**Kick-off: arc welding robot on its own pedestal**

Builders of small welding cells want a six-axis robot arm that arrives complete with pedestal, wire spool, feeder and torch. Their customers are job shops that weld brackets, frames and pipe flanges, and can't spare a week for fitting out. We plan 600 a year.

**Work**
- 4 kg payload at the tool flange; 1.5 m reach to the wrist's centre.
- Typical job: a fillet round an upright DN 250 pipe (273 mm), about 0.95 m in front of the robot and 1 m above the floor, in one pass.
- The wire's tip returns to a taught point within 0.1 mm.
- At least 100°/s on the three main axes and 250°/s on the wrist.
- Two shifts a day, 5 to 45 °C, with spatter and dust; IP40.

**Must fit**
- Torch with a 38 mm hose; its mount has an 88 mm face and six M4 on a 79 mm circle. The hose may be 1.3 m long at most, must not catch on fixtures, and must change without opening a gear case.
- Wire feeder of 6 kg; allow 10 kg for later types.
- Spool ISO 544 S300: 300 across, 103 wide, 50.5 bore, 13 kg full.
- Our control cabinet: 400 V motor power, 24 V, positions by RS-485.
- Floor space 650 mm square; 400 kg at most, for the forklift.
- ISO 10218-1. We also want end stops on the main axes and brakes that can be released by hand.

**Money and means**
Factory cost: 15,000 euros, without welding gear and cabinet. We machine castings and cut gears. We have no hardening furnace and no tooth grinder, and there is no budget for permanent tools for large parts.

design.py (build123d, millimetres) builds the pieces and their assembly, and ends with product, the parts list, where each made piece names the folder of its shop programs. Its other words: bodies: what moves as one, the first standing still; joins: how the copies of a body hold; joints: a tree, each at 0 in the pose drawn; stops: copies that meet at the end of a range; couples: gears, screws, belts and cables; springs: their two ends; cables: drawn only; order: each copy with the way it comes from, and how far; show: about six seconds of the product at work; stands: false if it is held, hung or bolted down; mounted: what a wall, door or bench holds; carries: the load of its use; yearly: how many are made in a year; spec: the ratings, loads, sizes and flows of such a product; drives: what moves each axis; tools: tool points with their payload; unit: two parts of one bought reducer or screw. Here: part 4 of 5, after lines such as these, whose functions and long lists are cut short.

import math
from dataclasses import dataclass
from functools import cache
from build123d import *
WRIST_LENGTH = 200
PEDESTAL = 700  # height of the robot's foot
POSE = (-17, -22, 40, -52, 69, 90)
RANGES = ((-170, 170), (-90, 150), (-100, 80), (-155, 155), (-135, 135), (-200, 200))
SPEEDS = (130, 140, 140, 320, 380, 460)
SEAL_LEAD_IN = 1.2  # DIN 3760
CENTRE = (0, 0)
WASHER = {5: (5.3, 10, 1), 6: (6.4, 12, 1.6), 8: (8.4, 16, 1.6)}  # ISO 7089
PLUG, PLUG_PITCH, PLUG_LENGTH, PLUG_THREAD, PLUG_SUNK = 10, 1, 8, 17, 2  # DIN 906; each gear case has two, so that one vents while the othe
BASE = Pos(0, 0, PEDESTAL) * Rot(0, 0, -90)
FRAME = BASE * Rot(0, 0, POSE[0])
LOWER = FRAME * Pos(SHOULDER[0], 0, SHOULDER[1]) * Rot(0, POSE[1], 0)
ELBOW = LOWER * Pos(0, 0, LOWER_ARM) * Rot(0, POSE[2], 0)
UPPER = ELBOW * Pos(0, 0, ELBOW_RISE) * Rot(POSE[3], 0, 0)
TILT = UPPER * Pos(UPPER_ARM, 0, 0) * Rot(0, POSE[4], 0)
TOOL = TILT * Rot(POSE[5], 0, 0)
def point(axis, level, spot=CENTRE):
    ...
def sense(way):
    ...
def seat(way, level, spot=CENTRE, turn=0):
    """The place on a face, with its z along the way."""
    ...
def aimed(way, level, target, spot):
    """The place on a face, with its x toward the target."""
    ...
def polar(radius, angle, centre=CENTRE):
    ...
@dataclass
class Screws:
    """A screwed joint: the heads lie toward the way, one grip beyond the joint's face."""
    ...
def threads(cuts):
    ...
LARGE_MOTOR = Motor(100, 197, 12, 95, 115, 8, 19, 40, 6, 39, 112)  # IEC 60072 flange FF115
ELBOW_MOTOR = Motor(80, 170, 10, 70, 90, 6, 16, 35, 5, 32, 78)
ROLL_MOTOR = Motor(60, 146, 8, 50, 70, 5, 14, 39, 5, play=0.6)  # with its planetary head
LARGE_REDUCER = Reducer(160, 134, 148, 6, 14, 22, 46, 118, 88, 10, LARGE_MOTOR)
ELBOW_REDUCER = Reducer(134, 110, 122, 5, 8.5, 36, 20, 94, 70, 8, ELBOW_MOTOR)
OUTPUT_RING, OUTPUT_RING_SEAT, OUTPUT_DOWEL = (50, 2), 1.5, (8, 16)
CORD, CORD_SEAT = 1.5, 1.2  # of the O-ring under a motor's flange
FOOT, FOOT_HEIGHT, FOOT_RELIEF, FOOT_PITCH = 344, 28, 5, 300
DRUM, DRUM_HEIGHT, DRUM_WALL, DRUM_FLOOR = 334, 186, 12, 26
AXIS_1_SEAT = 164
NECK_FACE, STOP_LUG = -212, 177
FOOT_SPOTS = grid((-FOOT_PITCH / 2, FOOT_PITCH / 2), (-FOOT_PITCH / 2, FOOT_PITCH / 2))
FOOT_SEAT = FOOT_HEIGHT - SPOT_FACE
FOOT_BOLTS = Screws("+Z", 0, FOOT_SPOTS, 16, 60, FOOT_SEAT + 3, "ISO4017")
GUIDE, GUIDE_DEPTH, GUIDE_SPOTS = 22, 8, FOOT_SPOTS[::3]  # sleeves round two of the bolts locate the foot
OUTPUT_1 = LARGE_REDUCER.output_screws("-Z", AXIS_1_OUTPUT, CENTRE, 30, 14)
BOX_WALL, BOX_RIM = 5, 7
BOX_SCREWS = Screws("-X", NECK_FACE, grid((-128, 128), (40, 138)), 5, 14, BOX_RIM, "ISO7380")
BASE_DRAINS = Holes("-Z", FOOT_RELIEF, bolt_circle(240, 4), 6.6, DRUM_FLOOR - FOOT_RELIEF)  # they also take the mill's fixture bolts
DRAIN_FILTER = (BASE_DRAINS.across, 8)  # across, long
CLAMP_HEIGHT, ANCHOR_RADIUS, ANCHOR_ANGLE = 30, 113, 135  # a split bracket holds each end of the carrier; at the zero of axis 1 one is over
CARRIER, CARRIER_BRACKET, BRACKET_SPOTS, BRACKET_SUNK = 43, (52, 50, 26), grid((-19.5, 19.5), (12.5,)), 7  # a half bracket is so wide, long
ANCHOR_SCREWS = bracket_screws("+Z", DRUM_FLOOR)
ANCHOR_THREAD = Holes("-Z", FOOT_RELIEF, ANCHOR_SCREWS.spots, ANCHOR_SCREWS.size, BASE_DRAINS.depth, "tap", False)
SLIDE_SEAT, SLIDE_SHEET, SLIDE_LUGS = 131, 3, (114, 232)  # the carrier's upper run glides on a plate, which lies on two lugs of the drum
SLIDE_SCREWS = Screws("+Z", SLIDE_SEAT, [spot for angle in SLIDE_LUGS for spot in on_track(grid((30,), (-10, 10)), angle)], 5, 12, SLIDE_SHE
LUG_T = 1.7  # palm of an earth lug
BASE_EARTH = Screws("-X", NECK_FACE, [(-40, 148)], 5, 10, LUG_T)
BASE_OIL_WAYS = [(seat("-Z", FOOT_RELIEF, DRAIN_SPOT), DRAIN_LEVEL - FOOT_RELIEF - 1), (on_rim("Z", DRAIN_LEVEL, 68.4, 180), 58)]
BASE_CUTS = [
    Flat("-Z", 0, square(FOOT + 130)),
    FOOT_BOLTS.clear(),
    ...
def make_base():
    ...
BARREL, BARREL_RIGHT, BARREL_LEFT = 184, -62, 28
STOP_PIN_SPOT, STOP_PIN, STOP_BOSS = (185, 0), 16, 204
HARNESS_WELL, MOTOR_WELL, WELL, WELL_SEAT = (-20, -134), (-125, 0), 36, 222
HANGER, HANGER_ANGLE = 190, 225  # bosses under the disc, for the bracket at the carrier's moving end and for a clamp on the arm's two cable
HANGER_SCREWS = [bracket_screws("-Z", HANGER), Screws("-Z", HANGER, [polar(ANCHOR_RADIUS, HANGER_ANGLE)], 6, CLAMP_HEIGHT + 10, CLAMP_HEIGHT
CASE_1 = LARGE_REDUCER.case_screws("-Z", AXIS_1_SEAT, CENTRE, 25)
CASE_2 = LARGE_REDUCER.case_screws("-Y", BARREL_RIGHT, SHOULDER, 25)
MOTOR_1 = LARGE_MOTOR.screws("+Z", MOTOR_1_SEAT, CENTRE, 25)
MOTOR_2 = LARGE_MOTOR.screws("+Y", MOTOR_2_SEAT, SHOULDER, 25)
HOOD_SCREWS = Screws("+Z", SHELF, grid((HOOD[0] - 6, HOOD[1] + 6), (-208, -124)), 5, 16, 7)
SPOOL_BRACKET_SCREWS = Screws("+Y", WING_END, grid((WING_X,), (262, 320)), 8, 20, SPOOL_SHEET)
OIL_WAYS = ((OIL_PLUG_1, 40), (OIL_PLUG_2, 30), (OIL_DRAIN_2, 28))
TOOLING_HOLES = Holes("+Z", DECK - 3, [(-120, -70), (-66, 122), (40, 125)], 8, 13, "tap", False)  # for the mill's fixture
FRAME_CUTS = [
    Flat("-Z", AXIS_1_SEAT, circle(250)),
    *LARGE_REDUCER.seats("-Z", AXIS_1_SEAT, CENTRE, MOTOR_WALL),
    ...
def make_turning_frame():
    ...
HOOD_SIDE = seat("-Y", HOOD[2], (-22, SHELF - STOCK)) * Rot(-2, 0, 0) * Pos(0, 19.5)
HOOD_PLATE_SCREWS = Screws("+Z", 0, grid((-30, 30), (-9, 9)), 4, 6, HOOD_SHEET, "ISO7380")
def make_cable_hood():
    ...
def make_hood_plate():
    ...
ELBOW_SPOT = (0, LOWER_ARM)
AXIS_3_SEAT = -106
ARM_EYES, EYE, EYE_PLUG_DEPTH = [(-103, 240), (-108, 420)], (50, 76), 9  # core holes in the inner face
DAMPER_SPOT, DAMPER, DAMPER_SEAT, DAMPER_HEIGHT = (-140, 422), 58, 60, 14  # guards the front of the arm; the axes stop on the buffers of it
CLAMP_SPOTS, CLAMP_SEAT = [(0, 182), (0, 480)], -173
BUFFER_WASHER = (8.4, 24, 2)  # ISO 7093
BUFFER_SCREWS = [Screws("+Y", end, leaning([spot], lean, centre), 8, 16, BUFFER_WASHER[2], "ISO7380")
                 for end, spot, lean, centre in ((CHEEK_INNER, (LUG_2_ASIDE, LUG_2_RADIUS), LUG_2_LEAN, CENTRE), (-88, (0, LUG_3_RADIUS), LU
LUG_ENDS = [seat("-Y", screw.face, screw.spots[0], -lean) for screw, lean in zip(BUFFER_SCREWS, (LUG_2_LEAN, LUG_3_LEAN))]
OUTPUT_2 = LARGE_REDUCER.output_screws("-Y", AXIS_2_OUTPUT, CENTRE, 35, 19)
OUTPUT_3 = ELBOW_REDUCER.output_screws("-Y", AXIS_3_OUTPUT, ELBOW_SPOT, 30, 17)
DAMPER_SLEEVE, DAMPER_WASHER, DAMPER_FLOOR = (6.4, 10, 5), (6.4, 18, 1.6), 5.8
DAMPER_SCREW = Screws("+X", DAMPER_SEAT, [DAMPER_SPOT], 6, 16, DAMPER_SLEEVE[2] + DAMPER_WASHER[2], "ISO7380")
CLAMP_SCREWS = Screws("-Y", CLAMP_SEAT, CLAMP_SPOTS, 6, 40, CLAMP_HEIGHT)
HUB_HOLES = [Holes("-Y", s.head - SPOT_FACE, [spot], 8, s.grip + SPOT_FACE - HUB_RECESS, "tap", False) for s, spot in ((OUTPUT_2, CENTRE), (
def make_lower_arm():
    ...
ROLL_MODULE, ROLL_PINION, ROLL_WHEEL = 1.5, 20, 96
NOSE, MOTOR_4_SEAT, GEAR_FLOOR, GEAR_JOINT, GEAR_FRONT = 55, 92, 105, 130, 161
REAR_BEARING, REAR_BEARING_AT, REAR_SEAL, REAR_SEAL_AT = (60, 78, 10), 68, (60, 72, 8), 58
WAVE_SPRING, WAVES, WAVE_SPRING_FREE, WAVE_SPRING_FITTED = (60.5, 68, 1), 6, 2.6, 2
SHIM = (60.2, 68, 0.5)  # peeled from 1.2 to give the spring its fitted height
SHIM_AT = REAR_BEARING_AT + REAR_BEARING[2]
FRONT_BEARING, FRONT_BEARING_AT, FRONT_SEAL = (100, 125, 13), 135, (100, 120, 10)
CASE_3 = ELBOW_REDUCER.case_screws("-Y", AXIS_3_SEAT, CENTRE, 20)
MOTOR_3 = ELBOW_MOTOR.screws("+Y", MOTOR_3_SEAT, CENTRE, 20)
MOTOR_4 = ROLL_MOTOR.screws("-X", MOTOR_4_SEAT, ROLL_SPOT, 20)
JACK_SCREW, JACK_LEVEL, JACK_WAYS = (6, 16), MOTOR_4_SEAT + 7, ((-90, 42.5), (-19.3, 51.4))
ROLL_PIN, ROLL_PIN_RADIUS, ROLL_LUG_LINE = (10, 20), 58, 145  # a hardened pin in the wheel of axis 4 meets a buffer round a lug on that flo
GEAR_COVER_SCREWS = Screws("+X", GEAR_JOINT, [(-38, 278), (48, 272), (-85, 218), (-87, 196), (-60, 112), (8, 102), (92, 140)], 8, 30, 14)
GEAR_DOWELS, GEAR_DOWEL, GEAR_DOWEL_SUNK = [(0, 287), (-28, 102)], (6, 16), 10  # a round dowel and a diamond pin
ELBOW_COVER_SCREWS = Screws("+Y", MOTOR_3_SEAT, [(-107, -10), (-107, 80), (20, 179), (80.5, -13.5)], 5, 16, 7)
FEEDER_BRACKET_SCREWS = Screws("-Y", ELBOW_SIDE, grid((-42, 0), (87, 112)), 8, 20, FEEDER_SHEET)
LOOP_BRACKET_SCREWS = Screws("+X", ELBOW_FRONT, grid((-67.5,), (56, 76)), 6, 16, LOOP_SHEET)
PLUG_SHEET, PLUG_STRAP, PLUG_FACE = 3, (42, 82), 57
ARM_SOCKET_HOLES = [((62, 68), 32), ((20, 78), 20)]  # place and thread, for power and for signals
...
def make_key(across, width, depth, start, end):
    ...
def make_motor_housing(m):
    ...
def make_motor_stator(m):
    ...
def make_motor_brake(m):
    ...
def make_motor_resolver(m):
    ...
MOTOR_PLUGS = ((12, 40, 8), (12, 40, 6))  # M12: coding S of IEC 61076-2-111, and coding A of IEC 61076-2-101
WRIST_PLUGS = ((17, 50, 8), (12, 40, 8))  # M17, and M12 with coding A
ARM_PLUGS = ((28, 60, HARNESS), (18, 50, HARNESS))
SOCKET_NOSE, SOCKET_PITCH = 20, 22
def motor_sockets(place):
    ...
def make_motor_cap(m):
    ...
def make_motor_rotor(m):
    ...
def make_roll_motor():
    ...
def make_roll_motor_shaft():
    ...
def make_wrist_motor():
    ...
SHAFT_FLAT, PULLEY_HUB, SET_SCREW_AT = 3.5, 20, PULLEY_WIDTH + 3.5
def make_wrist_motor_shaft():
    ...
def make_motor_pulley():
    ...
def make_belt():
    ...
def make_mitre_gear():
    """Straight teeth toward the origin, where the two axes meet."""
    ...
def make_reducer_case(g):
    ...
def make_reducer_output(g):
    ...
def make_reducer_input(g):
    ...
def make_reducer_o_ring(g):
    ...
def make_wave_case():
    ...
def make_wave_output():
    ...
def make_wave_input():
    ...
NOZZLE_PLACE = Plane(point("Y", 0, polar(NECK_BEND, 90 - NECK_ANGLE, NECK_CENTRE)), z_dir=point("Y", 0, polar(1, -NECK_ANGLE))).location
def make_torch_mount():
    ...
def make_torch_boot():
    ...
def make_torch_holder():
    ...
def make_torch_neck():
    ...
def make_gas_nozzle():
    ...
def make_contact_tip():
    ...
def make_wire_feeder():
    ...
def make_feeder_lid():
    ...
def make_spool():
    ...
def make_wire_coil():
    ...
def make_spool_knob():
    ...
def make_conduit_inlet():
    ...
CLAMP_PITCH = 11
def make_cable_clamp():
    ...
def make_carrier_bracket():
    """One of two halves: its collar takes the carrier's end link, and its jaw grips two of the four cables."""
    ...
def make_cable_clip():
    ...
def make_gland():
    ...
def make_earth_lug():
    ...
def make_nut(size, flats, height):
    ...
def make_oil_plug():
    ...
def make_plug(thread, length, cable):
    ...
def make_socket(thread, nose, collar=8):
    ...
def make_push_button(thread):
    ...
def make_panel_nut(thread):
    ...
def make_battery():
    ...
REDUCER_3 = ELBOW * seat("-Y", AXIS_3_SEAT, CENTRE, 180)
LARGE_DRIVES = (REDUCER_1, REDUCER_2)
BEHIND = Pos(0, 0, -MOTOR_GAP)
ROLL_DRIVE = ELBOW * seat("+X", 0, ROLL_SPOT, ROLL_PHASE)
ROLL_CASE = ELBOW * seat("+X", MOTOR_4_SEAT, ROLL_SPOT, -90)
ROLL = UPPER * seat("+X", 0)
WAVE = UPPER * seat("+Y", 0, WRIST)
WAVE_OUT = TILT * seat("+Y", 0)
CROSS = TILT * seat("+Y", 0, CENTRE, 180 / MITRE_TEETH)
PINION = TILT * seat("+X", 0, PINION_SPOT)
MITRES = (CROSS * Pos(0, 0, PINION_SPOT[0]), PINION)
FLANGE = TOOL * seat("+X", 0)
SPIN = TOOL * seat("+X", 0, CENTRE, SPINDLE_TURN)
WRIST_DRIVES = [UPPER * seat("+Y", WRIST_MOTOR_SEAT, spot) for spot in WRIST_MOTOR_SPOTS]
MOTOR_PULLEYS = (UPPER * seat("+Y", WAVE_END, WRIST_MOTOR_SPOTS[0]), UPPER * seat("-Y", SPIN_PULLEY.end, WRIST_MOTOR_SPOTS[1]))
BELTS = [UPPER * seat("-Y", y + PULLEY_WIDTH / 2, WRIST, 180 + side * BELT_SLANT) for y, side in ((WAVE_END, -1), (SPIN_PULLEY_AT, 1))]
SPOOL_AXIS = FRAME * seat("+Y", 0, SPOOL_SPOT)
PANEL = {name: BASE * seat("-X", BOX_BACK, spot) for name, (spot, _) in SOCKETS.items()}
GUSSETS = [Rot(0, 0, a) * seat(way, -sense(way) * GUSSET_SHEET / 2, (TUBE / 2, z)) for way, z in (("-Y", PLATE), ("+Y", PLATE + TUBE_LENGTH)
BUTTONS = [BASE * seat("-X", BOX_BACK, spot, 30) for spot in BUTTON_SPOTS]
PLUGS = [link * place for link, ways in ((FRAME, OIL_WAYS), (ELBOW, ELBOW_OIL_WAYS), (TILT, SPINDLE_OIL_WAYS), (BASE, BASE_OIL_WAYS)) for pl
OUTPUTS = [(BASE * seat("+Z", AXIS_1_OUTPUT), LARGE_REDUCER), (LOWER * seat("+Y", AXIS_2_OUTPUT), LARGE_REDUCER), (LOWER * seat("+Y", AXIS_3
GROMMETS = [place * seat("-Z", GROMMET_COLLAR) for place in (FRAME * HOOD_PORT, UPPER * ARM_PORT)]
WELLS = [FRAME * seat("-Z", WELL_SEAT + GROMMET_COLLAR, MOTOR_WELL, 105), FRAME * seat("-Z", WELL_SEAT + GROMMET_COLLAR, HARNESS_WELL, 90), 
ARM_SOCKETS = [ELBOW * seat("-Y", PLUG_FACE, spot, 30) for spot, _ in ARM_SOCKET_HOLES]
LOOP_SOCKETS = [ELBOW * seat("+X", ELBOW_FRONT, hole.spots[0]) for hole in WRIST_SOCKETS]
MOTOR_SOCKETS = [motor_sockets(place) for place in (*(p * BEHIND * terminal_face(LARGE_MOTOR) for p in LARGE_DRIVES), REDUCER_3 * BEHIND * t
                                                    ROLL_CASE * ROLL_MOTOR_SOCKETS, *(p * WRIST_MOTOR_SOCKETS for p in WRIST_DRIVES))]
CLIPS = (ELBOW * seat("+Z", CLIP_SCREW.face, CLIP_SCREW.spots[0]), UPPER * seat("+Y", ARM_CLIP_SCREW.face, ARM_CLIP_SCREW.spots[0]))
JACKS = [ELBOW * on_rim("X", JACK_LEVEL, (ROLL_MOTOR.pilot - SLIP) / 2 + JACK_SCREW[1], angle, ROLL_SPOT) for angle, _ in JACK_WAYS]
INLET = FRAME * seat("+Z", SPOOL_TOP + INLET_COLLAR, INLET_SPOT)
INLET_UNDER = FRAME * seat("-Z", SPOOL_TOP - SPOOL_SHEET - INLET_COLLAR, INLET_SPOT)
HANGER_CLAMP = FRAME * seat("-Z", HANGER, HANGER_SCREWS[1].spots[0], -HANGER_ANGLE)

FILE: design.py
CARRIER_LEVELS = (DRUM_FLOOR + CARRIER_BRACKET[2], HANGER - CARRIER_BRACKET[2])
CARRIER_ENDS = [link * seat("+Z", z, polar(ANCHOR_RADIUS, ANCHOR_ANGLE), ANCHOR_ANGLE) for link, z in zip((BASE, FRAME), CARRIER_LEVELS)]
EARTH_LUGS = (BASE * seat("-X", NECK_FACE, BASE_EARTH.spots[0], 180), BASE * seat("+X", BOX_BACK + BOX_WALL, BOX_EARTH.spots[0], 180))
SCISSOR = ROLL * Rot(0, 0, math.degrees(2 * BACKLASH / ROLL_WHEEL))
SCISSOR_SPRINGS = [ROLL * Rot(0, 0, angle) * seat("+Y", -SCISSOR_FITTED / 2, (SCISSOR_RADIUS, WHEEL_FRONT)) for angle in SCISSOR_ANGLES]
PINION_WASHER = (6.4, 17, 3)  # DIN 6340

# Each screwed joint: where it is, its screws, and what they move with.
SCREWED = {
    "Foot bolt": (BASE, FOOT_BOLTS, "base"),
    "Axis 1 output screw": (BASE, OUTPUT_1, "base"),
    "Box screw": (BASE, BOX_SCREWS, "base"),
    "Anchor screw": (BASE, ANCHOR_SCREWS, "base"),
    "Slide screw": (BASE, SLIDE_SCREWS, "base"),
    "Base earth screw": (BASE, BASE_EARTH, "base"),
    "Box earth screw": (BASE, BOX_EARTH, "base"),
    "Board screw": (BASE, BOARD_SCREWS, "base"),
    "Battery screw": (BASE, BATTERY_SCREWS, "base"),
    "Axis 1 case screw": (FRAME, CASE_1, "frame"),
    "Axis 2 case screw": (FRAME, CASE_2, "frame"),
    "Motor 1 screw": (FRAME, MOTOR_1, "frame"),
    "Motor 2 screw": (FRAME, MOTOR_2, "frame"),
    "Hood screw": (FRAME, HOOD_SCREWS, "frame"),
    "Hood plate screw": (FRAME * HOOD_SIDE, HOOD_PLATE_SCREWS, "frame"),
    "Long hanger screw": (FRAME, HANGER_SCREWS[0], "frame"),
    "Short hanger screw": (FRAME, HANGER_SCREWS[1], "frame"),
    "Spool bracket screw": (FRAME, SPOOL_BRACKET_SCREWS, "frame"),
    "Axle screw": (SPOOL_AXIS, AXLE_SCREWS, "frame"),
    "Axis 2 output screw": (LOWER, OUTPUT_2, "lower arm"),
    "Axis 3 output screw": (LOWER, OUTPUT_3, "lower arm"),
    "Damper screw": (LOWER, DAMPER_SCREW, "lower arm"),
    "Axis 2 buffer screw": (LOWER, BUFFER_SCREWS[0], "lower arm"),
    "Axis 3 buffer screw": (LOWER, BUFFER_SCREWS[1], "lower arm"),
    "Clamp screw": (LOWER, CLAMP_SCREWS, "lower arm"),
    "Axis 3 case screw": (ELBOW, CASE_3, "elbow"),
    "Motor 3 screw": (ELBOW, MOTOR_3, "elbow"),
    "Motor 4 screw": (ELBOW, MOTOR_4, "elbow"),
    "Gear cover screw": (ELBOW, GEAR_COVER_SCREWS, "elbow"),
    "Elbow cover screw": (ELBOW, ELBOW_COVER_SCREWS, "elbow"),
    "Feeder bracket screw": (ELBOW, FEEDER_BRACKET_SCREWS, "elbow"),
    "Feeder screw": (ELBOW, FEEDER_SCREWS, "elbow"),
    "Loop bracket screw": (ELBOW, LOOP_BRACKET_SCREWS, "elbow"),
    "Plug bracket screw": (ELBOW, PLUG_BRACKET_SCREWS, "elbow"),
    "Clip screw": (ELBOW, CLIP_SCREW, "elbow"),
    "Pinion screw": (ROLL_DRIVE, Screws("+Z", SCISSOR_FRONT, [CENTRE], 6, 12, PINION_WASHER[2], "ISO7380"), "motor 4"),
    "Wheel screw": (ROLL, WHEEL_SCREWS, "upper arm"),
    "Root screw": (UPPER, ROOT_SCREWS, "upper arm"),
    "Arm clip screw": (UPPER, ARM_CLIP_SCREW, "upper arm"),
    "Wrist screw": (UPPER, WRIST_SCREWS, "upper arm"),
    "Wrist motor screw": (UPPER, WRIST_MOTOR_SCREWS, "upper arm"),
    "Axis 5 case screw": (UPPER, WAVE_SCREWS, "upper arm"),
    "Arm cover screw": (UPPER, ARM_COVER_SCREWS, "upper arm"),
    "Belt cover screw": (UPPER, BELT_COVER_SCREWS, "upper arm"),
    "Wrist cap screw": (UPPER, WRIST_CAP_SCREWS, "upper arm"),
    "Pulley screw": (WAVE, PULLEY_SCREWS, "wave generator"),
    "Tilt screw": (TILT, TILT_SCREWS, "tilt"),
    "Quill screw": (WAVE_OUT, QUILL_SCREWS, "tilt"),
    "Lid screw": (TILT, LID_SCREWS, "tilt"),
    "Spindle housing screw": (TILT, SPINDLE_SCREWS, "tilt"),
    "Retainer screw": (TILT, RETAINER_SCREWS, "tilt"),
    "Flange screw": (FLANGE, FLANGE_SCREWS, "flange"),
    "Adapter screw": (FLANGE, ADAPTER_SCREWS, "flange"),
    "Mount screw": (FLANGE, MOUNT_SCREWS, "flange"),
}


def screws(name):
    place, joint, _ = SCREWED[name]
    return [place * spot * make_screw(joint.standard, joint.size, joint.length) for spot in joint.places()]


def washers(name):
    place, joint, _ = SCREWED[name]
    return [place * seat(joint.way, joint.washer_seat, spot) * make_ring(*WASHER[joint.size]) for spot in joint.spots]


def up(z):
    return Pos(0, 0, z)


if __name__ == "__main__":
    gusset, spacer, eye_plug, guide_sleeve, inlet_bush, stop_buffer = make_gusset(), make_spacer(), make_eye_plug(), make_guide_sleeve(), make_inlet_bush(), make_stop_buffer()
    small_bearings = (WAVE_OUT * up(MITRE_SEAT), WAVE_OUT * up(QUILL_END - SMALL_BEARING[2]), PINION * up(MITRE_BACK))
    scissor_spring = make_scissor_spring()
    assembly = Compound(children=[
        Location() * make_floor_plate(),  # Floor plate-1
        up(PLATE) * make_pedestal_tube(),  # Pedestal tube-1
        up(PLATE + TUBE_LENGTH) * make_top_plate(),  # Top plate-1
        *[p * gusset for p in GUSSETS],  # Gusset
        *[BASE * seat("+Z", 0, s) * spacer for s in FOOT_SPOTS],  # Spacer
        BASE * make_base(),  # Base-1
        *[BASE * seat("+Z", FOOT_RELIEF + 2, s) * make_ring(0, *DRAIN_FILTER) for s in BASE_DRAINS.spots],  # Drain filter
        *[BASE * seat("+Z", 0, s) * guide_sleeve for s in GUIDE_SPOTS],  # Guide sleeve
        *[p * up(-OUTPUT_RING_SEAT / 2) * make_o_ring(*OUTPUT_RING) for p, _ in OUTPUTS],  # Output O-ring
        *[p * seat("+Z", -OUTPUT_DOWEL[1] / 2, g.dowel_spot()) * make_diamond_pin(*OUTPUT_DOWEL, OUTPUT_DOWEL[1] / 2) for p, g in OUTPUTS],  # Output dowel
        *[BASE * seat("+Z", FOOT_SEAT, s) * make_ring(17, 30, 3) for s in FOOT_SPOTS],  # Foot washer
        *[p * Rot(0, turn, 0) * up(-CARRIER_BRACKET[2]) * make_carrier_bracket() for p in CARRIER_ENDS for turn in (0, 180)],  # Carrier bracket
        BASE * up(SLIDE_SEAT) * make_carrier_slide(),  # Carrier slide-1
        BASE * make_connector_box(),  # Connector box-1
        BASE * seat("-X", BOX_BACK, SIGN_SPOT) * make_release_sign(),  # Release sign-1
        *[p * make_earth_lug() for p in EARTH_LUGS],  # Earth lug
        EARTH_LUGS[1] * seat("+Z", LUG_T, CENTRE, 30) * make_nut(BOX_EARTH.size, 8, 4.7),  # Earth nut-1
        BASE * seat("+X", BOARD_SCREWS.face, BOARD_SPOT) * make_measurement_board(),  # Measurement board-1
        BASE * seat("+X", BOARD_SCREWS.face, BATTERY_SPOT) * make_battery(),  # Battery-1
        PANEL["Power socket"] * make_socket(SOCKETS["Power socket"][1], 38),  # Power socket-1
        PANEL["Signal socket"] * make_socket(SOCKETS["Signal socket"][1], 23),  # Signal socket-1
        *[p * make_push_button(BUTTON) for p in BUTTONS],  # Brake button
        PANEL["Power socket"] * up(-BOX_WALL - 4) * make_panel_nut(SOCKETS["Power socket"][1]),  # Power socket nut-1
        PANEL["Signal socket"] * up(-BOX_WALL - 4) * make_panel_nut(SOCKETS["Signal socket"][1]),  # Signal socket nut-1
        *[p * up(-BOX_WALL - 4) * make_panel_nut(BUTTON) for p in BUTTONS],  # Brake button nut
        FRAME * make_turning_frame(),  # Turning frame-1
        FRAME * seat("+Z", 0, STOP_PIN_SPOT) * make_stop_pin(),  # Stop pin-1
        *[p * make_reducer_case(LARGE_REDUCER) for p in LARGE_DRIVES],  # Large reducer case
        *[p * make_reducer_o_ring(LARGE_REDUCER) for p in LARGE_DRIVES],  # Large reducer seal
        *[p * make_reducer_input(LARGE_REDUCER) for p in LARGE_DRIVES],  # Large reducer input
        BASE * seat("-Z", AXIS_1_SEAT) * make_reducer_output(LARGE_REDUCER),  # Large reducer output-1
        LOWER * seat("-Y", BARREL_RIGHT) * make_reducer_output(LARGE_REDUCER),  # Large reducer output-2
        *[p * BEHIND * make_motor_housing(LARGE_MOTOR) for p in LARGE_DRIVES],  # Large motor housing
        *[p * BEHIND * make_motor_stator(LARGE_MOTOR) for p in LARGE_DRIVES],  # Large motor stator
        *[p * BEHIND * make_motor_brake(LARGE_MOTOR) for p in LARGE_DRIVES],  # Large motor brake
        *[p * BEHIND * make_motor_resolver(LARGE_MOTOR) for p in LARGE_DRIVES],  # Large motor resolver
        *[p * BEHIND * make_motor_cap(LARGE_MOTOR) for p in LARGE_DRIVES],  # Large motor cap
        *[p * BEHIND * make_motor_rotor(LARGE_MOTOR) for p in LARGE_DRIVES],  # Large motor rotor
        *[p * BEHIND * up(CORD_SEAT / 2) * make_o_ring(LARGE_MOTOR.o_ring) for p in LARGE_DRIVES],  # Large motor O-ring
        *[p * up(-PLUG_SUNK) * make_oil_plug() for p in PLUGS],  # Oil plug
        FRAME * make_cable_hood(),  # Cable hood-1
        FRAME * HOOD_SIDE * make_hood_plate(),  # Hood plate-1
        GROMMETS[0] * make_hood_grommet(),  # Hood grommet-1
        GROMMETS[1] * make_grommet(),  # Grommet-1
        *[p * make_well_grommet() for p in WELLS],  # Well grommet
        FRAME * make_spool_bracket(),  # Spool bracket-1
        INLET * make_conduit_inlet(),  # Conduit inlet-1
        *[p * seat("-Z", -INLET_COLLAR) * inlet_bush for p in (INLET, INLET_UNDER)],  # Inlet bush
        INLET_UNDER * make_ring(*INLET_WASHER),  # Inlet washer-1
        INLET_UNDER * up(INLET_WASHER[2]) * make_nut(INLET_THREAD, 18, 10.8),  # Inlet nut-1
        SPOOL_AXIS * make_spool_axle(),  # Spool axle-1
        SPOOL_AXIS * up(SPRING_AT) * make_brake_spring(),  # Brake spring-1
        SPOOL_AXIS * up(FELT_AT - BRAKE_SHEET) * make_brake_washer(),  # Brake washer-1
        SPOOL_AXIS * up(FELT_AT) * make_brake_felt(),  # Brake felt-1
        SPOOL_AXIS * up(SPOOL_AT) * make_spool(),  # Spool-1
        SPOOL_AXIS * up(SPOOL_AT) * make_wire_coil(),  # Wire coil-1
        SPOOL_AXIS * seat("+Z", SPOOL_AXLE.end - KEEPER_DOWEL_SEAT.depth, KEEPER_DOWEL_SPOT) * make_ring(0, *KEEPER_DOWEL, 0.5),  # Keeper dowel-1
        SPOOL_AXIS * up(SPOOL_AXLE.end) * make_spool_keeper(),  # Spool keeper-1
        SPOOL_AXIS * up(SPOOL_AXLE.end + BRAKE_SHEET) * make_spool_knob(),  # Spool knob-1
        LOWER * make_lower_arm(),  # Lower arm-1
        *[LOWER * seat("-Y", d.level, d.spots[0]) * make_screw("ISO4026", 8, 10) for d in HUB_HOLES],  # Hub plug
        *[FRAME * seat("+Z", TOOLING_HOLES.level - 1.5, s) * make_screw("ISO4026", 8, 10) for s in TOOLING_HOLES.spots],  # Deck plug
        *[LOWER * seat("-Y", y, (0, z)) * eye_plug for y, z in ARM_EYES],  # Eye plug
        LOWER * seat("+X", DAMPER_SEAT, DAMPER_SPOT) * make_damper(),  # Damper-1
        LOWER * seat("+X", DAMPER_SEAT, DAMPER_SPOT) * make_ring(*DAMPER_SLEEVE),  # Damper sleeve-1
        LOWER * seat("-X", DAMPER_SCREW.head, DAMPER_SPOT) * make_ring(*DAMPER_WASHER),  # Damper washer-1
        *[LOWER * seat("-Y", CLAMP_SEAT, s) * make_cable_clamp() for s in CLAMP_SPOTS],  # Cable clamp
        HANGER_CLAMP * make_cable_clamp(),  # Cable clamp-3
        *[LOWER * p * stop_buffer for p in LUG_ENDS],  # Stop buffer
        *[LOWER * p * up(-BUFFER_WASHER[2]) * make_ring(*BUFFER_WASHER) for p in LUG_ENDS],  # Buffer washer
        ELBOW * make_elbow_housing(),  # Elbow housing-1
        REDUCER_3 * make_reducer_case(ELBOW_REDUCER),  # Elbow reducer case-1
        REDUCER_3 * make_reducer_o_ring(ELBOW_REDUCER),  # Elbow reducer seal-1
        REDUCER_3 * make_reducer_input(ELBOW_REDUCER),  # Elbow reducer input-1
        LOWER * seat("-Y", AXIS_3_SEAT, ELBOW_SPOT) * make_reducer_output(ELBOW_REDUCER),  # Elbow reducer output-1
        REDUCER_3 * BEHIND * make_motor_housing(ELBOW_MOTOR),  # Elbow motor housing-1
        REDUCER_3 * BEHIND * make_motor_stator(ELBOW_MOTOR),  # Elbow motor stator-1
        REDUCER_3 * BEHIND * make_motor_brake(ELBOW_MOTOR),  # Elbow motor brake-1
        REDUCER_3 * BEHIND * make_motor_resolver(ELBOW_MOTOR),  # Elbow motor resolver-1
        REDUCER_3 * BEHIND * make_motor_cap(ELBOW_MOTOR),  # Elbow motor cap-1
        REDUCER_3 * BEHIND * make_motor_rotor(ELBOW_MOTOR),  # Elbow motor rotor-1
        REDUCER_3 * BEHIND * up(CORD_SEAT / 2) * make_o_ring(ELBOW_MOTOR.o_ring),  # Elbow motor O-ring-1

        ELBOW * make_plug_bracket(),  # Plug bracket-1
        ARM_SOCKETS[0] * make_socket(ARM_SOCKET_HOLES[0][1], ARM_PLUGS[0][0]),  # Arm power socket-1
        ARM_SOCKETS[0] * up(-PLUG_SHEET - 4) * make_panel_nut(ARM_SOCKET_HOLES[0][1]),  # Arm power socket nut-1
        ARM_SOCKETS[0] * make_plug(*ARM_PLUGS[0]),  # Arm power plug-1
        ARM_SOCKETS[1] * make_socket(ARM_SOCKET_HOLES[1][1], ARM_PLUGS[1][0]),  # Arm socket-1
        ARM_SOCKETS[1] * up(-PLUG_SHEET - 4) * make_panel_nut(ARM_SOCKET_HOLES[1][1]),  # Arm socket nut-1
        ARM_SOCKETS[1] * make_plug(*ARM_PLUGS[1]),  # Arm plug-1
        LOOP_SOCKETS[0] * make_socket(WRIST_SOCKETS[0].across, WRIST_PLUGS[0][0], 4),  # Wrist power socket-1
        LOOP_SOCKETS[0] * make_plug(*WRIST_PLUGS[0]),  # Wrist power plug-1
        LOOP_SOCKETS[1] * make_socket(WRIST_SOCKETS[1].across, WRIST_PLUGS[1][0], 4),  # Wrist socket-1
        LOOP_SOCKETS[1] * make_plug(*WRIST_PLUGS[1]),  # Wrist plug-1
        *[p * make_plug(*MOTOR_PLUGS[0]) for p, _ in MOTOR_SOCKETS],  # Motor power plug
        *[p * make_plug(*MOTOR_PLUGS[1]) for _, p in MOTOR_SOCKETS],  # Motor plug
        *[p * make_screw("ISO4026", *JACK_SCREW) for p in JACKS],  # Jack screw
        ELBOW * seat("-X", SWITCH_PORT.level, SWITCH_PORT.spots[0]) * make_gland(),  # Gland-1
        ELBOW * make_elbow_cover(),  # Elbow cover-1
        ELBOW * make_cover_seal(),  # Cover seal-1
        ELBOW * make_gear_cover(),  # Gear cover-1
        ELBOW * seat("+X", GEAR_JOINT - GEAR_DOWEL_SUNK, GEAR_DOWELS[0]) * make_ring(0, *GEAR_DOWEL, 0.5),  # Gear cover dowel-1
        ELBOW * aimed("+X", GEAR_JOINT - GEAR_DOWEL_SUNK, *GEAR_DOWELS) * make_diamond_pin(*GEAR_DOWEL, GEAR_DOWEL_SUNK),  # Gear cover pin-1
        ROLL_CASE * make_roll_motor(),  # Roll motor-1
        ROLL_CASE * up(CORD_SEAT / 2) * make_o_ring(ROLL_MOTOR.o_ring),  # Roll motor O-ring-1
        ROLL_DRIVE * up(MOTOR_4_SEAT) * make_roll_motor_shaft(),  # Roll motor shaft-1
        ROLL_DRIVE * make_roll_pinion(),  # Roll pinion-1
        ROLL_DRIVE * up(SCISSOR_FRONT) * make_ring(*PINION_WASHER),  # Pinion washer-1
        ROLL * make_hollow_shaft(),  # Hollow shaft-1
        ROLL * make_roll_wheel(),  # Roll wheel-1
        SCISSOR * make_scissor_wheel(),  # Scissor wheel-1
        *[p * scissor_spring for p in SCISSOR_SPRINGS],  # Scissor spring
        ELBOW * seat("+X", GEAR_FLOOR) * make_roll_buffer(),  # Roll buffer-1
        ROLL * seat("-Z", WHEEL_FRONT - 0.2, ROLL_PIN_SPOT) * make_ring(0, *ROLL_PIN, 0.6),  # Roll stop pin-1
        ROLL * seat("+Z", SHAFT_END - ROOT_DOWEL[1] / 2, ROOT_DOWEL_SPOT) * make_ring(0, *ROOT_DOWEL, 0.5),  # Root dowel-1
        ROLL * up(SHIM_AT) * make_ring(*SHIM),  # Shim-1
        ROLL * up(SHIM_AT + SHIM[2] + WAVE_SPRING_FITTED / 2) * make_wave_spring(),  # Wave spring-1
        ROLL * up(REAR_BEARING_AT) * make_ball_race(*REAR_BEARING, True),  # Rear bearing outer ring-1
        ROLL * up(REAR_BEARING_AT) * make_ball_race(*REAR_BEARING, False),  # Rear bearing inner ring-1
        ROLL * up(FRONT_BEARING_AT) * make_ball_race(*FRONT_BEARING, True),  # Front bearing outer ring-1
        ROLL * up(FRONT_BEARING_AT) * make_ball_race(*FRONT_BEARING, False),  # Front bearing inner ring-1
        ROLL * up(REAR_SEAL_AT) * make_shaft_seal(*REAR_SEAL),  # Rear seal-1
        UPPER * seat("-X", GEAR_FRONT - SEAL_LEAD_IN) * make_shaft_seal(*FRONT_SEAL),  # Front seal-1
        ELBOW * make_loop_bracket(),  # Loop bracket-1
        *[p * make_cable_clip() for p in CLIPS],  # Cable clip
        ELBOW * make_feeder_bracket(),  # Feeder bracket-1
        ELBOW * make_wire_feeder(),  # Wire feeder-1
        ELBOW * make_feeder_lid(),  # Feeder lid-1
        UPPER * make_upper_arm(),  # Upper arm-1
        UPPER * make_arm_cover(),  # Arm cover-1
        UPPER * make_belt_cover(),  # Belt cover-1
        UPPER * make_wrist_housing(),  # Wrist housing-1
        UPPER * seat("+Y", PEG_END, PEG_SPOT) * make_wrist_buffer(),  # Wrist buffer-1
        UPPER * seat("+X", BEAM_END - WRIST_DOWEL_SUNK, WRIST_DOWELS[0]) * make_ring(0, *WRIST_DOWEL, 0.5),  # Wrist dowel-1
        UPPER * aimed("+X", BEAM_END - WRIST_DOWEL_SUNK, *WRIST_DOWELS) * make_diamond_pin(*WRIST_DOWEL, WRIST_DOWEL_SUNK),  # Wrist pin-1
        WRIST_DRIVES[0] * make_wrist_motor(),  # Tilt motor-1
        WRIST_DRIVES[0] * make_wrist_motor_shaft(),  # Tilt motor shaft-1
        WRIST_DRIVES[1] * make_wrist_motor(),  # Spin motor-1
        WRIST_DRIVES[1] * make_wrist_motor_shaft(),  # Spin motor shaft-1
        *[p * make_motor_pulley() for p in MOTOR_PULLEYS],  # Motor pulley
        *[p * seat("+X", SHAFT_FLAT + 6, (0, SET_SCREW_AT)) * make_screw("ISO4026", 4, 6) for p in MOTOR_PULLEYS],  # Set screw
        *[p * make_belt() for p in BELTS],  # Timing belt
        WAVE * make_wave_case(),  # Wrist reducer case-1
        WAVE * make_wave_input(),  # Wrist reducer input-1
        WAVE_OUT * make_wave_output(),  # Wrist reducer output-1
        WAVE * make_tilt_pulley(),  # Tilt pulley-1
        WAVE_OUT * make_quill(),  # Quill-1
        WAVE_OUT * make_quill_shim(),  # Quill shim-1
        *[p * make_outer_ring(*SMALL_BEARING) for p in small_bearings],  # Small bearing outer ring
        *[p * make_inner_ring(*SMALL_BEARING) for p in small_bearings],  # Small bearing inner ring
        CROSS * make_cross_shaft(),  # Cross shaft-1
        CROSS * make_pulley_spacer(),  # Pulley spacer-1
        CROSS * make_key(SMALL_BEARING[0], *CROSS_KEY),  # Pulley key-1
        CROSS * make_spin_pulley(),  # Spin pulley-1
        CROSS * up(SPIN_PULLEY.end) * make_circlip(),  # Circlip-1
        *[p * make_mitre_gear() for p in MITRES],  # Mitre gear
        *[p * seat("+X", 6, (0, MITRE_PIN_AT)) * make_mitre_pin() for p in MITRES],  # Mitre pin
        TILT * make_tilt_arm(),  # Tilt arm-1
        TILT * seat("-Y", TILT_INNER) * make_tilt_lid(),  # Tilt lid-1
        PINION * up(TILT_BACK + 1.5) * make_sealing_cap(),  # Sealing cap-1
        PINION * make_pinion_shaft(),  # Pinion shaft-1
        PINION * up(TILT_END) * make_ring(*PINION_SHIM),  # Pinion shim-1
        PINION * up(TILT_END - PINION_BEARING[2]) * make_outer_ring(*PINION_BEARING),  # Pinion bearing outer ring-1
        PINION * up(TILT_END - PINION_BEARING[2]) * make_inner_ring(*PINION_BEARING),  # Pinion bearing inner ring-1
        TILT * make_spindle_housing(),  # Spindle housing-1
        *[TILT * p * make_ring(0, 4, 10, 0.4) for p in (seat("+X", TILT_END - 6, SPINDLE_DOWEL), seat("+Y", WAVE_FACE - 6, TILT_DOWEL))],  # Small dowel
        FLANGE * seat("+Z", WRIST_LENGTH - 6, TOOL_DOWEL[0]) * make_ring(0, 4, 10, 0.4),  # Small dowel-3
        SPIN * make_spindle(),  # Spindle-1
        FLANGE * seat("+Z", SPINDLE_END - FLANGE_DOWEL[1] / 2, polar(*FLANGE_DOWEL_AT)) * make_ring(0, *FLANGE_DOWEL, 0.3),  # Flange dowel-1
        *[SPIN * up(SPINDLE_SHOULDER + k * SPINDLE_BEARING[2]) * make_ball_race(*SPINDLE_BEARING, True) for k in (1, 0)],  # Spindle bearing outer ring
        *[SPIN * up(SPINDLE_SHOULDER + k * SPINDLE_BEARING[2]) * make_ball_race(*SPINDLE_BEARING, False) for k in (1, 0)],  # Spindle bearing inner ring
        SPIN * make_key(SPINDLE_BEARING[0], *SPINDLE_KEY),  # Spindle key-1
        SPIN * make_hose_bush(),  # Hose bush-1
        SPIN * make_ring_gear(),  # Ring gear-1
        SPIN * make_lock_nut(),  # Lock nut-1
        SPIN * up(TAIL_SEAL_AT) * make_shaft_seal(*TAIL_SEAL),  # Tail seal-1
        TILT * seat("+X", 0) * make_bearing_retainer(),  # Bearing retainer-1
        TILT * seat("-X", RETAINER.end) * make_shaft_seal(*NOSE_SEAL),  # Nose seal-1
        FLANGE * make_tool_flange(),  # Tool flange-1
        FLANGE * make_torch_adapter(),  # Torch adapter-1
        FLANGE * make_torch_mount(),  # Torch mount-1
        FLANGE * make_torch_boot(),  # Torch boot-1
        FLANGE * make_torch_holder(),  # Torch holder-1
        TOOL * make_torch_neck(),  # Torch neck-1
        TOOL * NOZZLE_PLACE * make_gas_nozzle(),  # Gas nozzle-1
        TOOL * NOZZLE_PLACE * make_contact_tip(),  # Contact tip-1
        *screws("Foot bolt"),  # Foot bolt
        *screws("Axis 1 output screw"),  # Axis 1 output screw
        *screws("Box screw"),  # Box screw
        *screws("Anchor screw"),  # Anchor screw
        *screws("Slide screw"),  # Slide screw
        *screws("Base earth screw"),  # Base earth screw
        *screws("Box earth screw"),  # Box earth screw
        *screws("Board screw"),  # Board screw
        *screws("Battery screw"),  # Battery screw
        *screws("Axis 1 case screw"),  # Axis 1 case screw
        *screws("Axis 2 case screw"),  # Axis 2 case screw
        *screws("Motor 1 screw"),  # Motor 1 screw
        *screws("Motor 2 screw"),  # Motor 2 screw
        *screws("Hood screw"),  # Hood screw
        *screws("Hood plate screw"),  # Hood plate screw
        *screws("Long hanger screw"),  # Long hanger screw
        *screws("Short hanger screw"),  # Short hanger screw
        *screws("Spool bracket screw"),  # Spool bracket screw
        *screws("Axle screw"),  # Axle screw
        *screws("Axis 2 output screw"),  # Axis 2 output screw
        *screws("Axis 3 output screw"),  # Axis 3 output screw
        *screws("Damper screw"),  # Damper screw
        *screws("Axis 2 buffer screw"),  # Axis 2 buffer screw
        *screws("Axis 3 buffer screw"),  # Axis 3 buffer screw
        *screws("Clamp screw"),  # Clamp screw
        *screws("Axis 3 case screw"),  # Axis 3 case screw
        *screws("Motor 3 screw"),  # Motor 3 screw
        *screws("Motor 4 screw"),  # Motor 4 screw
        *screws("Gear cover screw"),  # Gear cover screw
        *screws("Elbow cover screw"),  # Elbow cover screw
        *screws("Feeder bracket screw"),  # Feeder bracket screw
        *screws("Feeder screw"),  # Feeder screw
        *washers("Feeder screw"),  # Feeder washer
        *screws("Loop bracket screw"),  # Loop bracket screw
        *screws("Plug bracket screw"),  # Plug bracket screw
        *screws("Clip screw"),  # Clip screw
        *screws("Pinion screw"),  # Pinion screw
        *screws("Wheel screw"),  # Wheel screw
        *screws("Root screw"),  # Root screw
        *washers("Root screw"),  # Root washer
        *screws("Arm clip screw"),  # Arm clip screw
        *screws("Wrist screw"),  # Wrist screw
        *washers("Wrist screw"),  # Wrist washer
        *screws("Wrist motor screw"),  # Wrist motor screw
        *screws("Axis 5 case screw"),  # Axis 5 case screw
        *screws("Arm cover screw"),  # Arm cover screw
        *screws("Belt cover screw"),  # Belt cover screw
        *screws("Wrist cap screw"),  # Wrist cap screw
        *screws("Pulley screw"),  # Pulley screw
        *screws("Tilt screw"),  # Tilt screw
        *screws("Quill screw"),  # Quill screw
        *screws("Lid screw"),  # Lid screw
        *screws("Spindle housing screw"),  # Spindle housing screw
        *washers("Spindle housing screw"),  # Spindle housing washer
        *screws("Retainer screw"),  # Retainer screw
        *screws("Flange screw"),  # Flange screw
        *screws("Adapter screw"),  # Adapter screw
        *screws("Mount screw"),  # Mount screw
    ])


# ---------------------------------------------------------------- the product

WHITE, ORANGE = "#e4e2d8 paint", "#d9531e paint"
# The grey iron is EN-GJL-250. The aluminium castings that carry the arm are solution-treated and aged to T6 before they are machined.
A356, BAR_ALUMINIUM, GREY_IRON, DUCTILE_IRON, RUBBER = "aluminium A356", "aluminium 6061-T6", "cast iron", "ductile iron", "rubber NBR"
S235, DC01, C45, SHAFT_STEEL = "mild steel S235", "steel DC01", "steel C45", "alloy steel 42CrMo4"
S355, ACETAL = "structural steel S355", "acetal (POM)"
LINKS = {"base": BASE, "frame": FRAME, "lower arm": LOWER, "elbow": ELBOW, "upper arm": UPPER, "tilt": TILT, "flange": TOOL}
MOTOR_PARTS = {"housing": ("aluminium", WHITE, 0.2), "stator": ("electrical steel", "copper", 0.34), "brake": ("steel", "blackened steel", 0.13),
               "resolver": ("steel", "bright steel", 0.03), "cap": ("aluminium", WHITE, 0.08), "rotor": ("steel", "bright steel", 0.22)}
REDUCER_PARTS = {"case": ("alloy steel", WHITE, 0.35), "seal": ("rubber NBR", "black rubber", 0.0003), "input": ("alloy steel", "bright steel", 0.04), "output": ("alloy steel", "bright steel", 0.61)}
TORCH_PARTS = {"Torch mount": ("aluminium", "dark grey paint", 560), "Torch boot": ("rubber", "black rubber", 120), "Torch holder": ("aluminium", "chrome", 330),
               "Torch neck": ("copper", "chrome", 270), "Gas nozzle": ("copper", "copper", 100), "Contact tip": ("copper", "copper", 20)}
TORCH = "robot MIG torch 350 A, 36 degree neck, on an insulated collision mount with a 24 V switch"
WAVE_UNIT = "strain wave reducer, flat hollow unit 20, 80 to 1, 24 N m, bore 21"
ROLL_UNIT = "AC servo motor 200 W with resolver, 24 V brake and planetary gearbox 15 to 1, backlash 2 arcmin at most"
TILT_UNIT = "AC servo motor 150 W, 6000 rpm at most, with resolver, 24 V brake and right-angle gearbox 1 to 1"
SPIN_UNIT = "AC servo motor 150 W with resolver, 24 V brake and right-angle gearbox 10 to 1"
FEEDER_UNIT = "four-roll robot wire feeder 42 V with gas valve, its wire drive insulated from its case"
SPOOL_UNIT = "plastic spool S300 of 1.2 mm welding wire"


def made(name, material, finish, cuts=(), more=()):
    entry = {"folder": name.lower().replace(" ", "_"), "material": material, "finish": finish}
    planned = threads(cuts) + list(more)
    return {name: entry | ({"threads": planned} if planned else {})}


def bought(name, sold_as, material, finish, grams, **more):
    return {name: {"bought": sold_as, "material": material, "finish": finish, "grams": round(grams, 1), **more}}


def unit(name, sold_as, parts, grams, **threaded):
    entries = {}
    for part, (material, finish, share) in parts.items():
        entries |= bought(f"{name} {part}", sold_as, material, finish, grams * share, **({"threads": threaded[part]} if part in threaded else {}))
    return entries


def bearing(name, kind, size, grams):
    rings = {"outer ring": ("bearing steel", "ground steel", 0.6), "inner ring": ("bearing steel", "ground steel", 0.4)}
    return unit(name, "{} {} x {} x {}".format(kind, *size), rings, grams)


def diamond_pin(name, size, grams):
    return bought(name, "diamond locating pin {} x {}, shank p6, head f7".format(*size), "hardened steel", "ground steel", grams)


def seal(name, size, grams):
    return bought(name, "rotary shaft seal {} x {} x {}, type A, nbr".format(*size), "rubber NBR", "black rubber", grams)


def thread(male, across, pitch, start, end, place=Location()):
    return {"male": male, "d": across, "pitch": pitch, "from": spot_in(place, 0, 0, start), "to": spot_in(place, 0, 0, end)}


def panel_part(name, sold_as, finish, grams, across, more=()):
    return (bought(name, sold_as, "zinc", finish, grams, threads=[thread(True, across, 1.5, 0, -16), *more])
            | bought(name + " nut", f"panel nut M{across} x 1.5", "brass", "nickel", across / 2, threads=[thread(False, across, 1.5, 0, 4)]))


def plug_threads(ways):
    return [thread(False, PLUG, PLUG_PITCH, 0, -PLUG_THREAD, place) for place, _ in ways]


def nose_thread(male, plug, place=Location()):
    return [thread(male, plug[0], 1, 4, SOCKET_NOSE, place)]


def motor_threads(place):
    return [t for socket, plug in zip(motor_sockets(place), MOTOR_PLUGS) for t in nose_thread(True, plug, socket)]


def wrist_socket(name, sold_as, grams, k):
    return bought(name, sold_as, "zinc", "nickel", grams, threads=[thread(True, WRIST_SOCKETS[k].across, 1.5, 0, -16), *nose_thread(True, WRIST_PLUGS[k])])


def cable_plug(name, sold_as, grams, plug):
    return bought(name, "keyed circular cable plug " + sold_as, "zinc", "nickel", grams, threads=nose_thread(False, plug))


def spot_in(place, *xyz):
    return [round(v, 4) for v in (place * Pos(*xyz)).position]


def way_in(place, way):
    step = point(way, sense(way)) if isinstance(way, str) else Vector(way).normalized()
    return [round(v, 7) for v in (place * Pos(step)).position - place.position]


def one(*names, copy=1):
    return [f"{name}-{copy}" for name in names]


def every(name, count=0):
    return [f"{name}-{k + 1}" for k in range(count or len(SCREWED[name][1].spots))]


def parts_of(name, parts, copy=1):
    return [f"{name} {part}-{copy}" for part in parts]


def rings(name, copy=1):
    return parts_of(name, ("outer ring", "inner ring"), copy)


def fixed_drive(size, copy=1):
    return parts_of(f"{size} motor", list(MOTOR_PARTS)[:-1], copy) + parts_of(f"{size} reducer", ("case", "seal"), copy)


def put(copies, place, way, travel=40):
    return {"put": one(copies) if isinstance(copies, str) else copies, "from": way_in(place, way), "travel": travel}


def lead_in(copies, place, *moves):
    """Several straight moves in the frame of that place, from where the copies sit outward."""
    return {"put": one(copies) if isinstance(copies, str) else copies, "path": [[round(Vector(move).length * v, 5) for v in way_in(place, move)] for move in moves]}


def tighten(name):
    place, joint, _ = SCREWED[name]
    return put(every(name), place, joint.way, joint.length + 2)


def plug_up(*numbers):
    return [put([f"Oil plug-{k}"], PLUGS[k - 1], "+Z", 16) for k in numbers]


def plug_in(*motors):
    return [put([f"{name}-{k}"], socket, "+Z", 16) for k in motors for name, socket in zip(("Motor power plug", "Motor plug"), MOTOR_SOCKETS[k - 1])]


def motor_plugs(*motors):
    return [step["put"][0] for step in plug_in(*motors)]


def singly(step):
    return [step | {"put": [copy]} for copy in step["put"]]


def group(name, first, *steps):
    return {"group": name, "steps": [{"put": one(first) if isinstance(first, str) else first}, *steps]}


def hinge(name, on, moves, place, way="+Z", **more):
    return {"name": name, "type": "hinge", "on": on, "moves": moves, "at": spot_in(place, 0, 0, 0), "axis": way_in(place, way), **more}


def axis(k, way):
    on, moves = list(LINKS)[k - 1:k + 1]
    return hinge(f"axis {k}", on, moves, LINKS[moves], way, range=[end - POSE[k - 1] for end in RANGES[k - 1]])


def drive(k, by, rated, peak, **more):
    return {"joint": f"axis {k}", "by": by, "rated": rated, "peak": peak, "speed": SPEEDS[k - 1], "brake": True, **more}


def via(body, *points):
    """Points of a cable's way in a link's frame; a fourth item is its direction there."""
    return [[body, spot_in(LINKS[body], *p[:3]), *(way_in(LINKS[body], way) for way in p[3:])] for p in points]


def at(body, place, way, x=0, y=0, z=0):
    """A point of a cable's way on a fitting."""
    return [[body, spot_in(place, x, y, z), way_in(place, way)]]


def bent(across, *ways):
    """A way that runs straight from point to point, and takes each corner at the cable's least radius."""
    bodies, spots = zip(*[(p[0], Vector(p[1])) for way in ways for p in way])
    runs, radius = [(b - a).normalized() for a, b in zip(spots, spots[1:])], LEAST_BEND * across
    points = [(bodies[0], spots[0], runs[0])]
    for body, corner, before, after in zip(bodies[1:], spots[1:], runs, runs[1:]):
        turn = math.radians(before.get_angle(after))
        start, inward, steps = corner - before * radius * math.tan(turn / 2), (after - before * math.cos(turn)).normalized(), math.ceil(turn / 0.55)
        for a in (turn * k / steps for k in range(steps + 1)):
            points.append((body, start + (before * math.sin(a) + inward * (1 - math.cos(a))) * radius, before * math.cos(a) + inward * math.sin(a)))
    return [[body, [round(v, 4) for v in spot], [round(v, 7) for v in way]] for body, spot, way in points + [(bodies[-1], spots[-1], runs[-1])]]


def cable(across, finish, *ways):
    return {"d": across, "finish": finish, "through": [p for way in ways for p in way]}


def laid(across, finish, *ways):
    return cable(across, finish, bent(across, *ways))


def along(body, place, *levels, x=0, y=0):
    """Points on the axis of a fitting, or beside it."""
    return [[body, spot_in(place, x, y, z)] for z in levels]


def into_motor(body, motor, k, lead):
    """The last straight into a motor's plug, for power or for signals."""
    return along(body, MOTOR_SOCKETS[motor - 1][k], MOTOR_PLUGS[k][1] + lead, MOTOR_PLUGS[k][1] - 2)


def loom(k, across, spot, lead, points, end):
    """Sleeved cores from the back of the arm's socket for power or for signals."""
    (x, z), back = ARM_SOCKET_HOLES[k][0], PLUG_FACE + 16
    return laid(across, (BLACK, GREY)[k], via("elbow", *[(x + spot[0], y, z + spot[1]) for y in (back - 4, back + lead)], *points), end)


def at_panel(socket, aside, rise, reach):
    """From the back of a socket of the box, straight toward the base."""
    y, z = SOCKETS[socket][0]
    return via("base", *[(x, y + aside, z + rise) for x in (BOX_BACK + 12, reach)])


def at_board(plug, rise, reach, above=0):
    return via("base", *[(x, BOARD_SPOT[0] + BOARD_PLUGS[plug][0], BOARD_SPOT[1] + BOARD_PLUGS[plug][1] + rise) for x in (BOARD_SCREWS.head + above, reach)])


def at_button(k, aside, rise, reach):
    return via("base", *[(x, BUTTON_SPOTS[k][0] + aside, BUTTON_SPOTS[k][1] + rise) for x in (BOX_BACK + 24, reach)])


LEAST_BEND = 3.2  # in diameters
LOOP_RUNS, LOOP_LEAD = 225, 45  # degrees of the carrier's two runs together, and from a bracket to where the carrier follows its circle

def loop_way(aside=0, inward=0):
    """The carrier leaves its bracket on the base, lies in the gutter, rolls up in a U, and comes back to its bracket under the frame's disc."""
    low, high, radius, mouth = DRUM_FLOOR + CARRIER / 2 + inward, CARRIER_LEVELS[1] - inward, ANCHOR_RADIUS + aside, -CARRIER_BRACKET[1] / 3
    first, fold = ANCHOR_ANGLE - LOOP_LEAD, ANCHOR_ANGLE + (POSE[0] - LOOP_RUNS) / 2
    lower, upper = ([start + (end - start) * k / 3 for k in range(4)] for start, end in ((first, fold), (fold - POSE[0], first)))
    bend = [polar((high - low) / 2, a, (0, (high + low) / 2)) for a in range(-60, 61, 30)]
    return ([p for y in (0, mouth) for p in at("base", CARRIER_ENDS[0], "-Y", aside, y, inward)]
            + via("base", *[(*polar(radius, a), low, polar(1, a - 90)) for a in lower], *[(*polar(radius, fold - math.degrees(run / ANCHOR_RADIUS)), z) for run, z in bend])
            + via("frame", *[(*polar(radius, a), high, polar(1, a + 90)) for a in upper])
            + [p for y in (mouth, 0) for p in at("frame", CARRIER_ENDS[1], "+Y", aside, y, -inward)])


def in_jaw(end, k, side, *reaches):
    """Points of a cable from a bracket's jaw on; power lies outside in the carrier's U, and the arm's cables nearer to the column."""
    return [[("base", "frame")[end], spot_in(CARRIER_ENDS[end], side * HARNESS / 2, CARRIER_BRACKET[1] / 2 + reach, (k - 0.5) * (1 - 2 * end) * HARNESS)] for reach in reaches]


def base_harness(k, side):
    """From the box through a loop in the neck, which lets the box come 150 off the base with all plugged in, and through the carrier."""
    front, back, far = -111.4 - 6 * side, -201 + 6 * side, -78 + 6 * side
    start = at_board(("Resolvers 3-6", "Resolvers 1-2")[side > 0], -4, back) if k else at_panel("Power socket", 6.5 * side, 0, back)
    levels = (86 + 17 * side, 73 + 11 * side) if k else (48, 46)
    return bent(HARNESS, start, via("base", (back, far, levels[0]), (front, far, levels[1])), in_jaw(0, k, side, 19.5 + 2.5 * side, 0)) + loop_way(side * HARNESS / 2, (k - 0.5) * HARNESS)


def shoulder_harness(k):
    """The power or the signal cable of motors 1 and 2, and its two tails above the deck."""
    x, tail = (2 * k - 1) * WELL_PITCH, MOTOR_PLUGS[k][2]
    drop = WELL_SEAT + GROMMET_COLLAR - CARRIER_LEVELS[1] + (k - 0.5) * HARNESS
    return [cable(HARNESS, BLACK, base_harness(k, 1), bent(HARNESS, in_jaw(1, k, 1, 0, 15), along("frame", WELLS[0], drop, -14, x=x))),
            laid(tail, BLACK, along("frame", WELLS[0], -12, -30 - 22 * k, x=x, y=-2), into_motor("frame", 1, k, 16 - 4 * k)),
            laid(tail, BLACK, along("frame", WELLS[0], -12, -32 - 14 * k, x=x, y=2), via("frame", (-108 - 8 * k, 78 + 8 * k, 322), (-20, 80 + 8 * k, 374), (96 + 44 * k, 71 + 2 * k, 399)), into_motor("frame", 2, k, LEAST_BEND * tail))]


def floor_slack(radius, across):
    """The length on the floor that a supply line draws on as the robot turns and reaches."""
    return via("base", *[(*polar(radius, a, (-560, 120)), across / 2 - PEDESTAL) for a in range(270, -1, -45)])


def arm_harness(k):
    """The power or the signal cable of motors 3 to 6: under the disc, through the hood and up the lower arm to its plug in the elbow.
    Its bow at axis 2 is 424 long or more, between grips that part by 381 at most; that at axis 3 is 320, for 236."""
    side, y = 2 * k - 1, CLAMP_SEAT - CLAMP_HEIGHT / 2
    x, bore, (low, high) = side * CLAMP_PITCH, side * WELL_PITCH, (s[1] for s in CLAMP_SPOTS)
    hanger = [p for reach in (36, -24) for p in at("frame", HANGER_CLAMP, "-Y", -x, reach, CLAMP_HEIGHT / 2)]
    well = along("frame", WELLS[1], WELL_SEAT + GROMMET_COLLAR - HANGER + CLAMP_HEIGHT / 2, -11, x=-bore)
    return cable(HARNESS, GREY, base_harness(k, -1), bent(HARNESS, in_jaw(1, k, -1, 0, 19), hanger, well, along("frame", GROMMETS[0], 27, -1, x=bore)),
                 via("frame", (142, -178 + bore, 360)), via("lower arm", (20 + x, -204, -10), (15 + x, -211, 90)),
                 via("lower arm", (x, y, low - 16, "+Z"), (x, y, low + 16, "+Z"), (x, y, high - 16, "+Z"), (x, y, high + 16, "+Z")),
                 via("elbow", (36 + x / 2, -243 - 7 * side, 28), (52, -200 - 7 * side, 95 + 6 * side)),
                 bent(HARNESS, along("elbow", WELLS[2], -1, 35, x=-bore), along("elbow", ARM_SOCKETS[k], ARM_PLUGS[k][1] + 20, ARM_PLUGS[k][1] - 2)))


def pose(*angles):
    return {f"axis {k + 1}": angle - POSE[k] for k, angle in enumerate(angles)}


BODIES = {
    "base": one("Floor plate", "Base", "Large reducer output"),
    "frame": one("Turning frame", "Stop pin", "Cable hood", "Hood plate", "Spool bracket", "Conduit inlet", "Inlet washer", "Inlet nut", "Spool axle", "Brake spring", "Brake washer", "Brake felt",
                 "Keeper dowel", "Spool keeper", "Spool knob") + every("Inlet bush", 2) + every("Well grommet", 2) + ["Cable clamp-3"] + every("Carrier bracket", 4)[2:]
    + fixed_drive("Large") + fixed_drive("Large", 2) + every("Large motor O-ring", 2) + every("Oil plug", 3) + every("Deck plug", 3) + one("Hood grommet") + motor_plugs(1, 2),
    "lower arm": one("Lower arm", "Damper", "Damper sleeve", "Damper washer", "Elbow reducer output") + ["Large reducer output-2"] + every("Cable clamp", 2) + every("Hub plug", 2) + every("Eye plug", 2)
    + every("Stop buffer", 2) + every("Buffer washer", 2) + every("Output O-ring", 3)[1:] + every("Output dowel", 3)[1:],
    "elbow": one("Elbow housing", "Elbow cover", "Gear cover", "Roll motor", "Rear bearing outer ring", "Front bearing outer ring", "Rear seal", "Front seal", "Loop bracket", "Cable clip", "Plug bracket",
                 "Wrist power socket", "Wrist power plug", "Wrist socket", "Wrist plug", "Arm power socket", "Arm power socket nut", "Arm power plug", "Arm socket", "Arm socket nut", "Arm plug",
                 "Cover seal", "Roll buffer", "Gland", "Elbow motor O-ring", "Roll motor O-ring", "Feeder bracket", "Wire feeder", "Feeder lid")
    + fixed_drive("Elbow") + one("Gear cover dowel", "Gear cover pin") + motor_plugs(3, 4) + every("Feeder washer", 4) + every("Jack screw", 2) + every("Oil plug", 7)[3:] + ["Well grommet-3"],
    "upper arm": one("Upper arm", "Hollow shaft", "Roll wheel", "Scissor wheel", "Shim", "Wave spring", "Roll stop pin", "Root dowel", "Rear bearing inner ring", "Front bearing inner ring", "Arm cover", "Belt cover", "Wrist housing",
                     "Wrist buffer", "Tilt motor", "Spin motor", "Wrist reducer case", "Wrist dowel", "Wrist pin") + every("Timing belt", 2) + motor_plugs(5, 6) + ["Grommet-1", "Cable clip-2"]
    + every("Scissor spring", 4) + every("Root washer", 7) + every("Wrist washer", 4),
    "tilt": one("Tilt arm", "Tilt lid", "Wrist reducer output", "Quill", "Quill shim", "Sealing cap", "Pinion bearing outer ring", "Spindle housing", "Tail seal", "Nose seal", "Bearing retainer")
    + every("Small bearing outer ring", 3) + every("Small dowel", 2) + every("Spindle bearing outer ring", 2) + every("Oil plug", 9)[7:] + every("Spindle housing washer", 4),
    "flange": one("Spindle", "Hose bush", "Spindle key", "Ring gear", "Lock nut", "Flange dowel", "Tool flange", "Torch adapter", *TORCH_PARTS) + every("Spindle bearing inner ring", 2) + ["Small dowel-3"],
    "motor 1": one("Large motor rotor", "Large reducer input"),
    "motor 2": one("Large motor rotor", "Large reducer input", copy=2),
    "motor 3": one("Elbow motor rotor", "Elbow reducer input"),
    "motor 4": one("Roll motor shaft", "Roll pinion", "Pinion washer"),
    "motor 5": one("Tilt motor shaft", "Motor pulley", "Set screw"),
    "motor 6": ["Spin motor shaft-1", "Motor pulley-2", "Set screw-2"],
    "wave generator": one("Wrist reducer input", "Tilt pulley"),
    "cross shaft": one("Cross shaft", "Mitre gear", "Mitre pin", "Pulley spacer", "Pulley key", "Spin pulley", "Circlip") + every("Small bearing inner ring", 2),
    "pinion shaft": ["Pinion shaft-1", "Pinion shim-1", "Mitre gear-2", "Mitre pin-2", "Small bearing inner ring-3", "Pinion bearing inner ring-1"],
    "spool": one("Spool", "Wire coil"),
}
# A fillet weld round an upright pipe of 320, 940 ahead of axis 1: the six angles at every 20 degrees of its first half.
HALF_SEAM = [(0, -34, 57, 0, 53, 180), (-12, -30, 54, 9, 54, 143), (-20, -19, 47, 15, 56, 113), (-23, -6, 37, 16, 59, 89), (-22, 6, 24, 15, 64, 70),
             (-20, 17, 11, 13, 69, 55), (-16, 27, -2, 10, 75, 41), (-11, 35, -13, 7, 80, 27), (-6, 40, -21, 3, 84, 14), (0, 42, -24, 0, 85, 0)]
RING_SEAM = HALF_SEAM + [(-a, b, c, -d, e, -f) for a, b, c, d, e, f in HALF_SEAM[-2::-1]]
STOP_PAIRS = [one("Stop pin", "Base"), one("Stop buffer", "Turning frame"), ["Elbow housing-1", "Stop buffer-2"], one("Roll stop pin", "Roll buffer"), one("Tilt arm", "Wrist buffer")]
BLACK, GREY = "black rubber", "#4a5560 plastic"
LEADS = ((-1.25, "red plastic"), (1.25, "black plastic"))
BUTTON_LEADS = ((-4, "red plastic"), (-1.5, "blue plastic"))  # the steady 24 V and that from the contactor
BRAKE_RETURNS, RETURN_REACH = {"Resolvers 1-2": (-7, 1.5), "Resolvers 3-6": (-7, -1.5)}, -242  # the signal socket has a pin for the brakes' 0 V core of each signal cable
EARTH = "#9cc32b plastic"

product = {
    "name": "Six-axis arc welding robot, 4 kg at 1.5 m",
    "yearly": 600,
    "pieces": {
        **made("Floor plate", S235, ORANGE),
        **made("Pedestal tube", S235, ORANGE),
        **made("Top plate", S235, ORANGE),
        **made("Gusset", S235, ORANGE),
        **made("Spacer", S235, ORANGE, [SPACER_THREAD]),
        **made("Guide sleeve", C45, "bright steel"),
        **made("Base", GREY_IRON, WHITE, [ANCHOR_THREAD, SLIDE_SCREWS.tapped(), *BASE_CUTS], plug_threads(BASE_OIL_WAYS)),
        **made("Carrier slide", DC01, "zinc steel"),
        **made("Connector box", A356, WHITE, BOX_THREADS),
        **made("Measurement board", "FR4", "green plastic"),
        **made("Turning frame", DUCTILE_IRON, WHITE, [TOOLING_HOLES, *FRAME_CUTS], plug_threads(OIL_WAYS)),
        **made("Stop pin", SHAFT_STEEL, "zinc steel"),
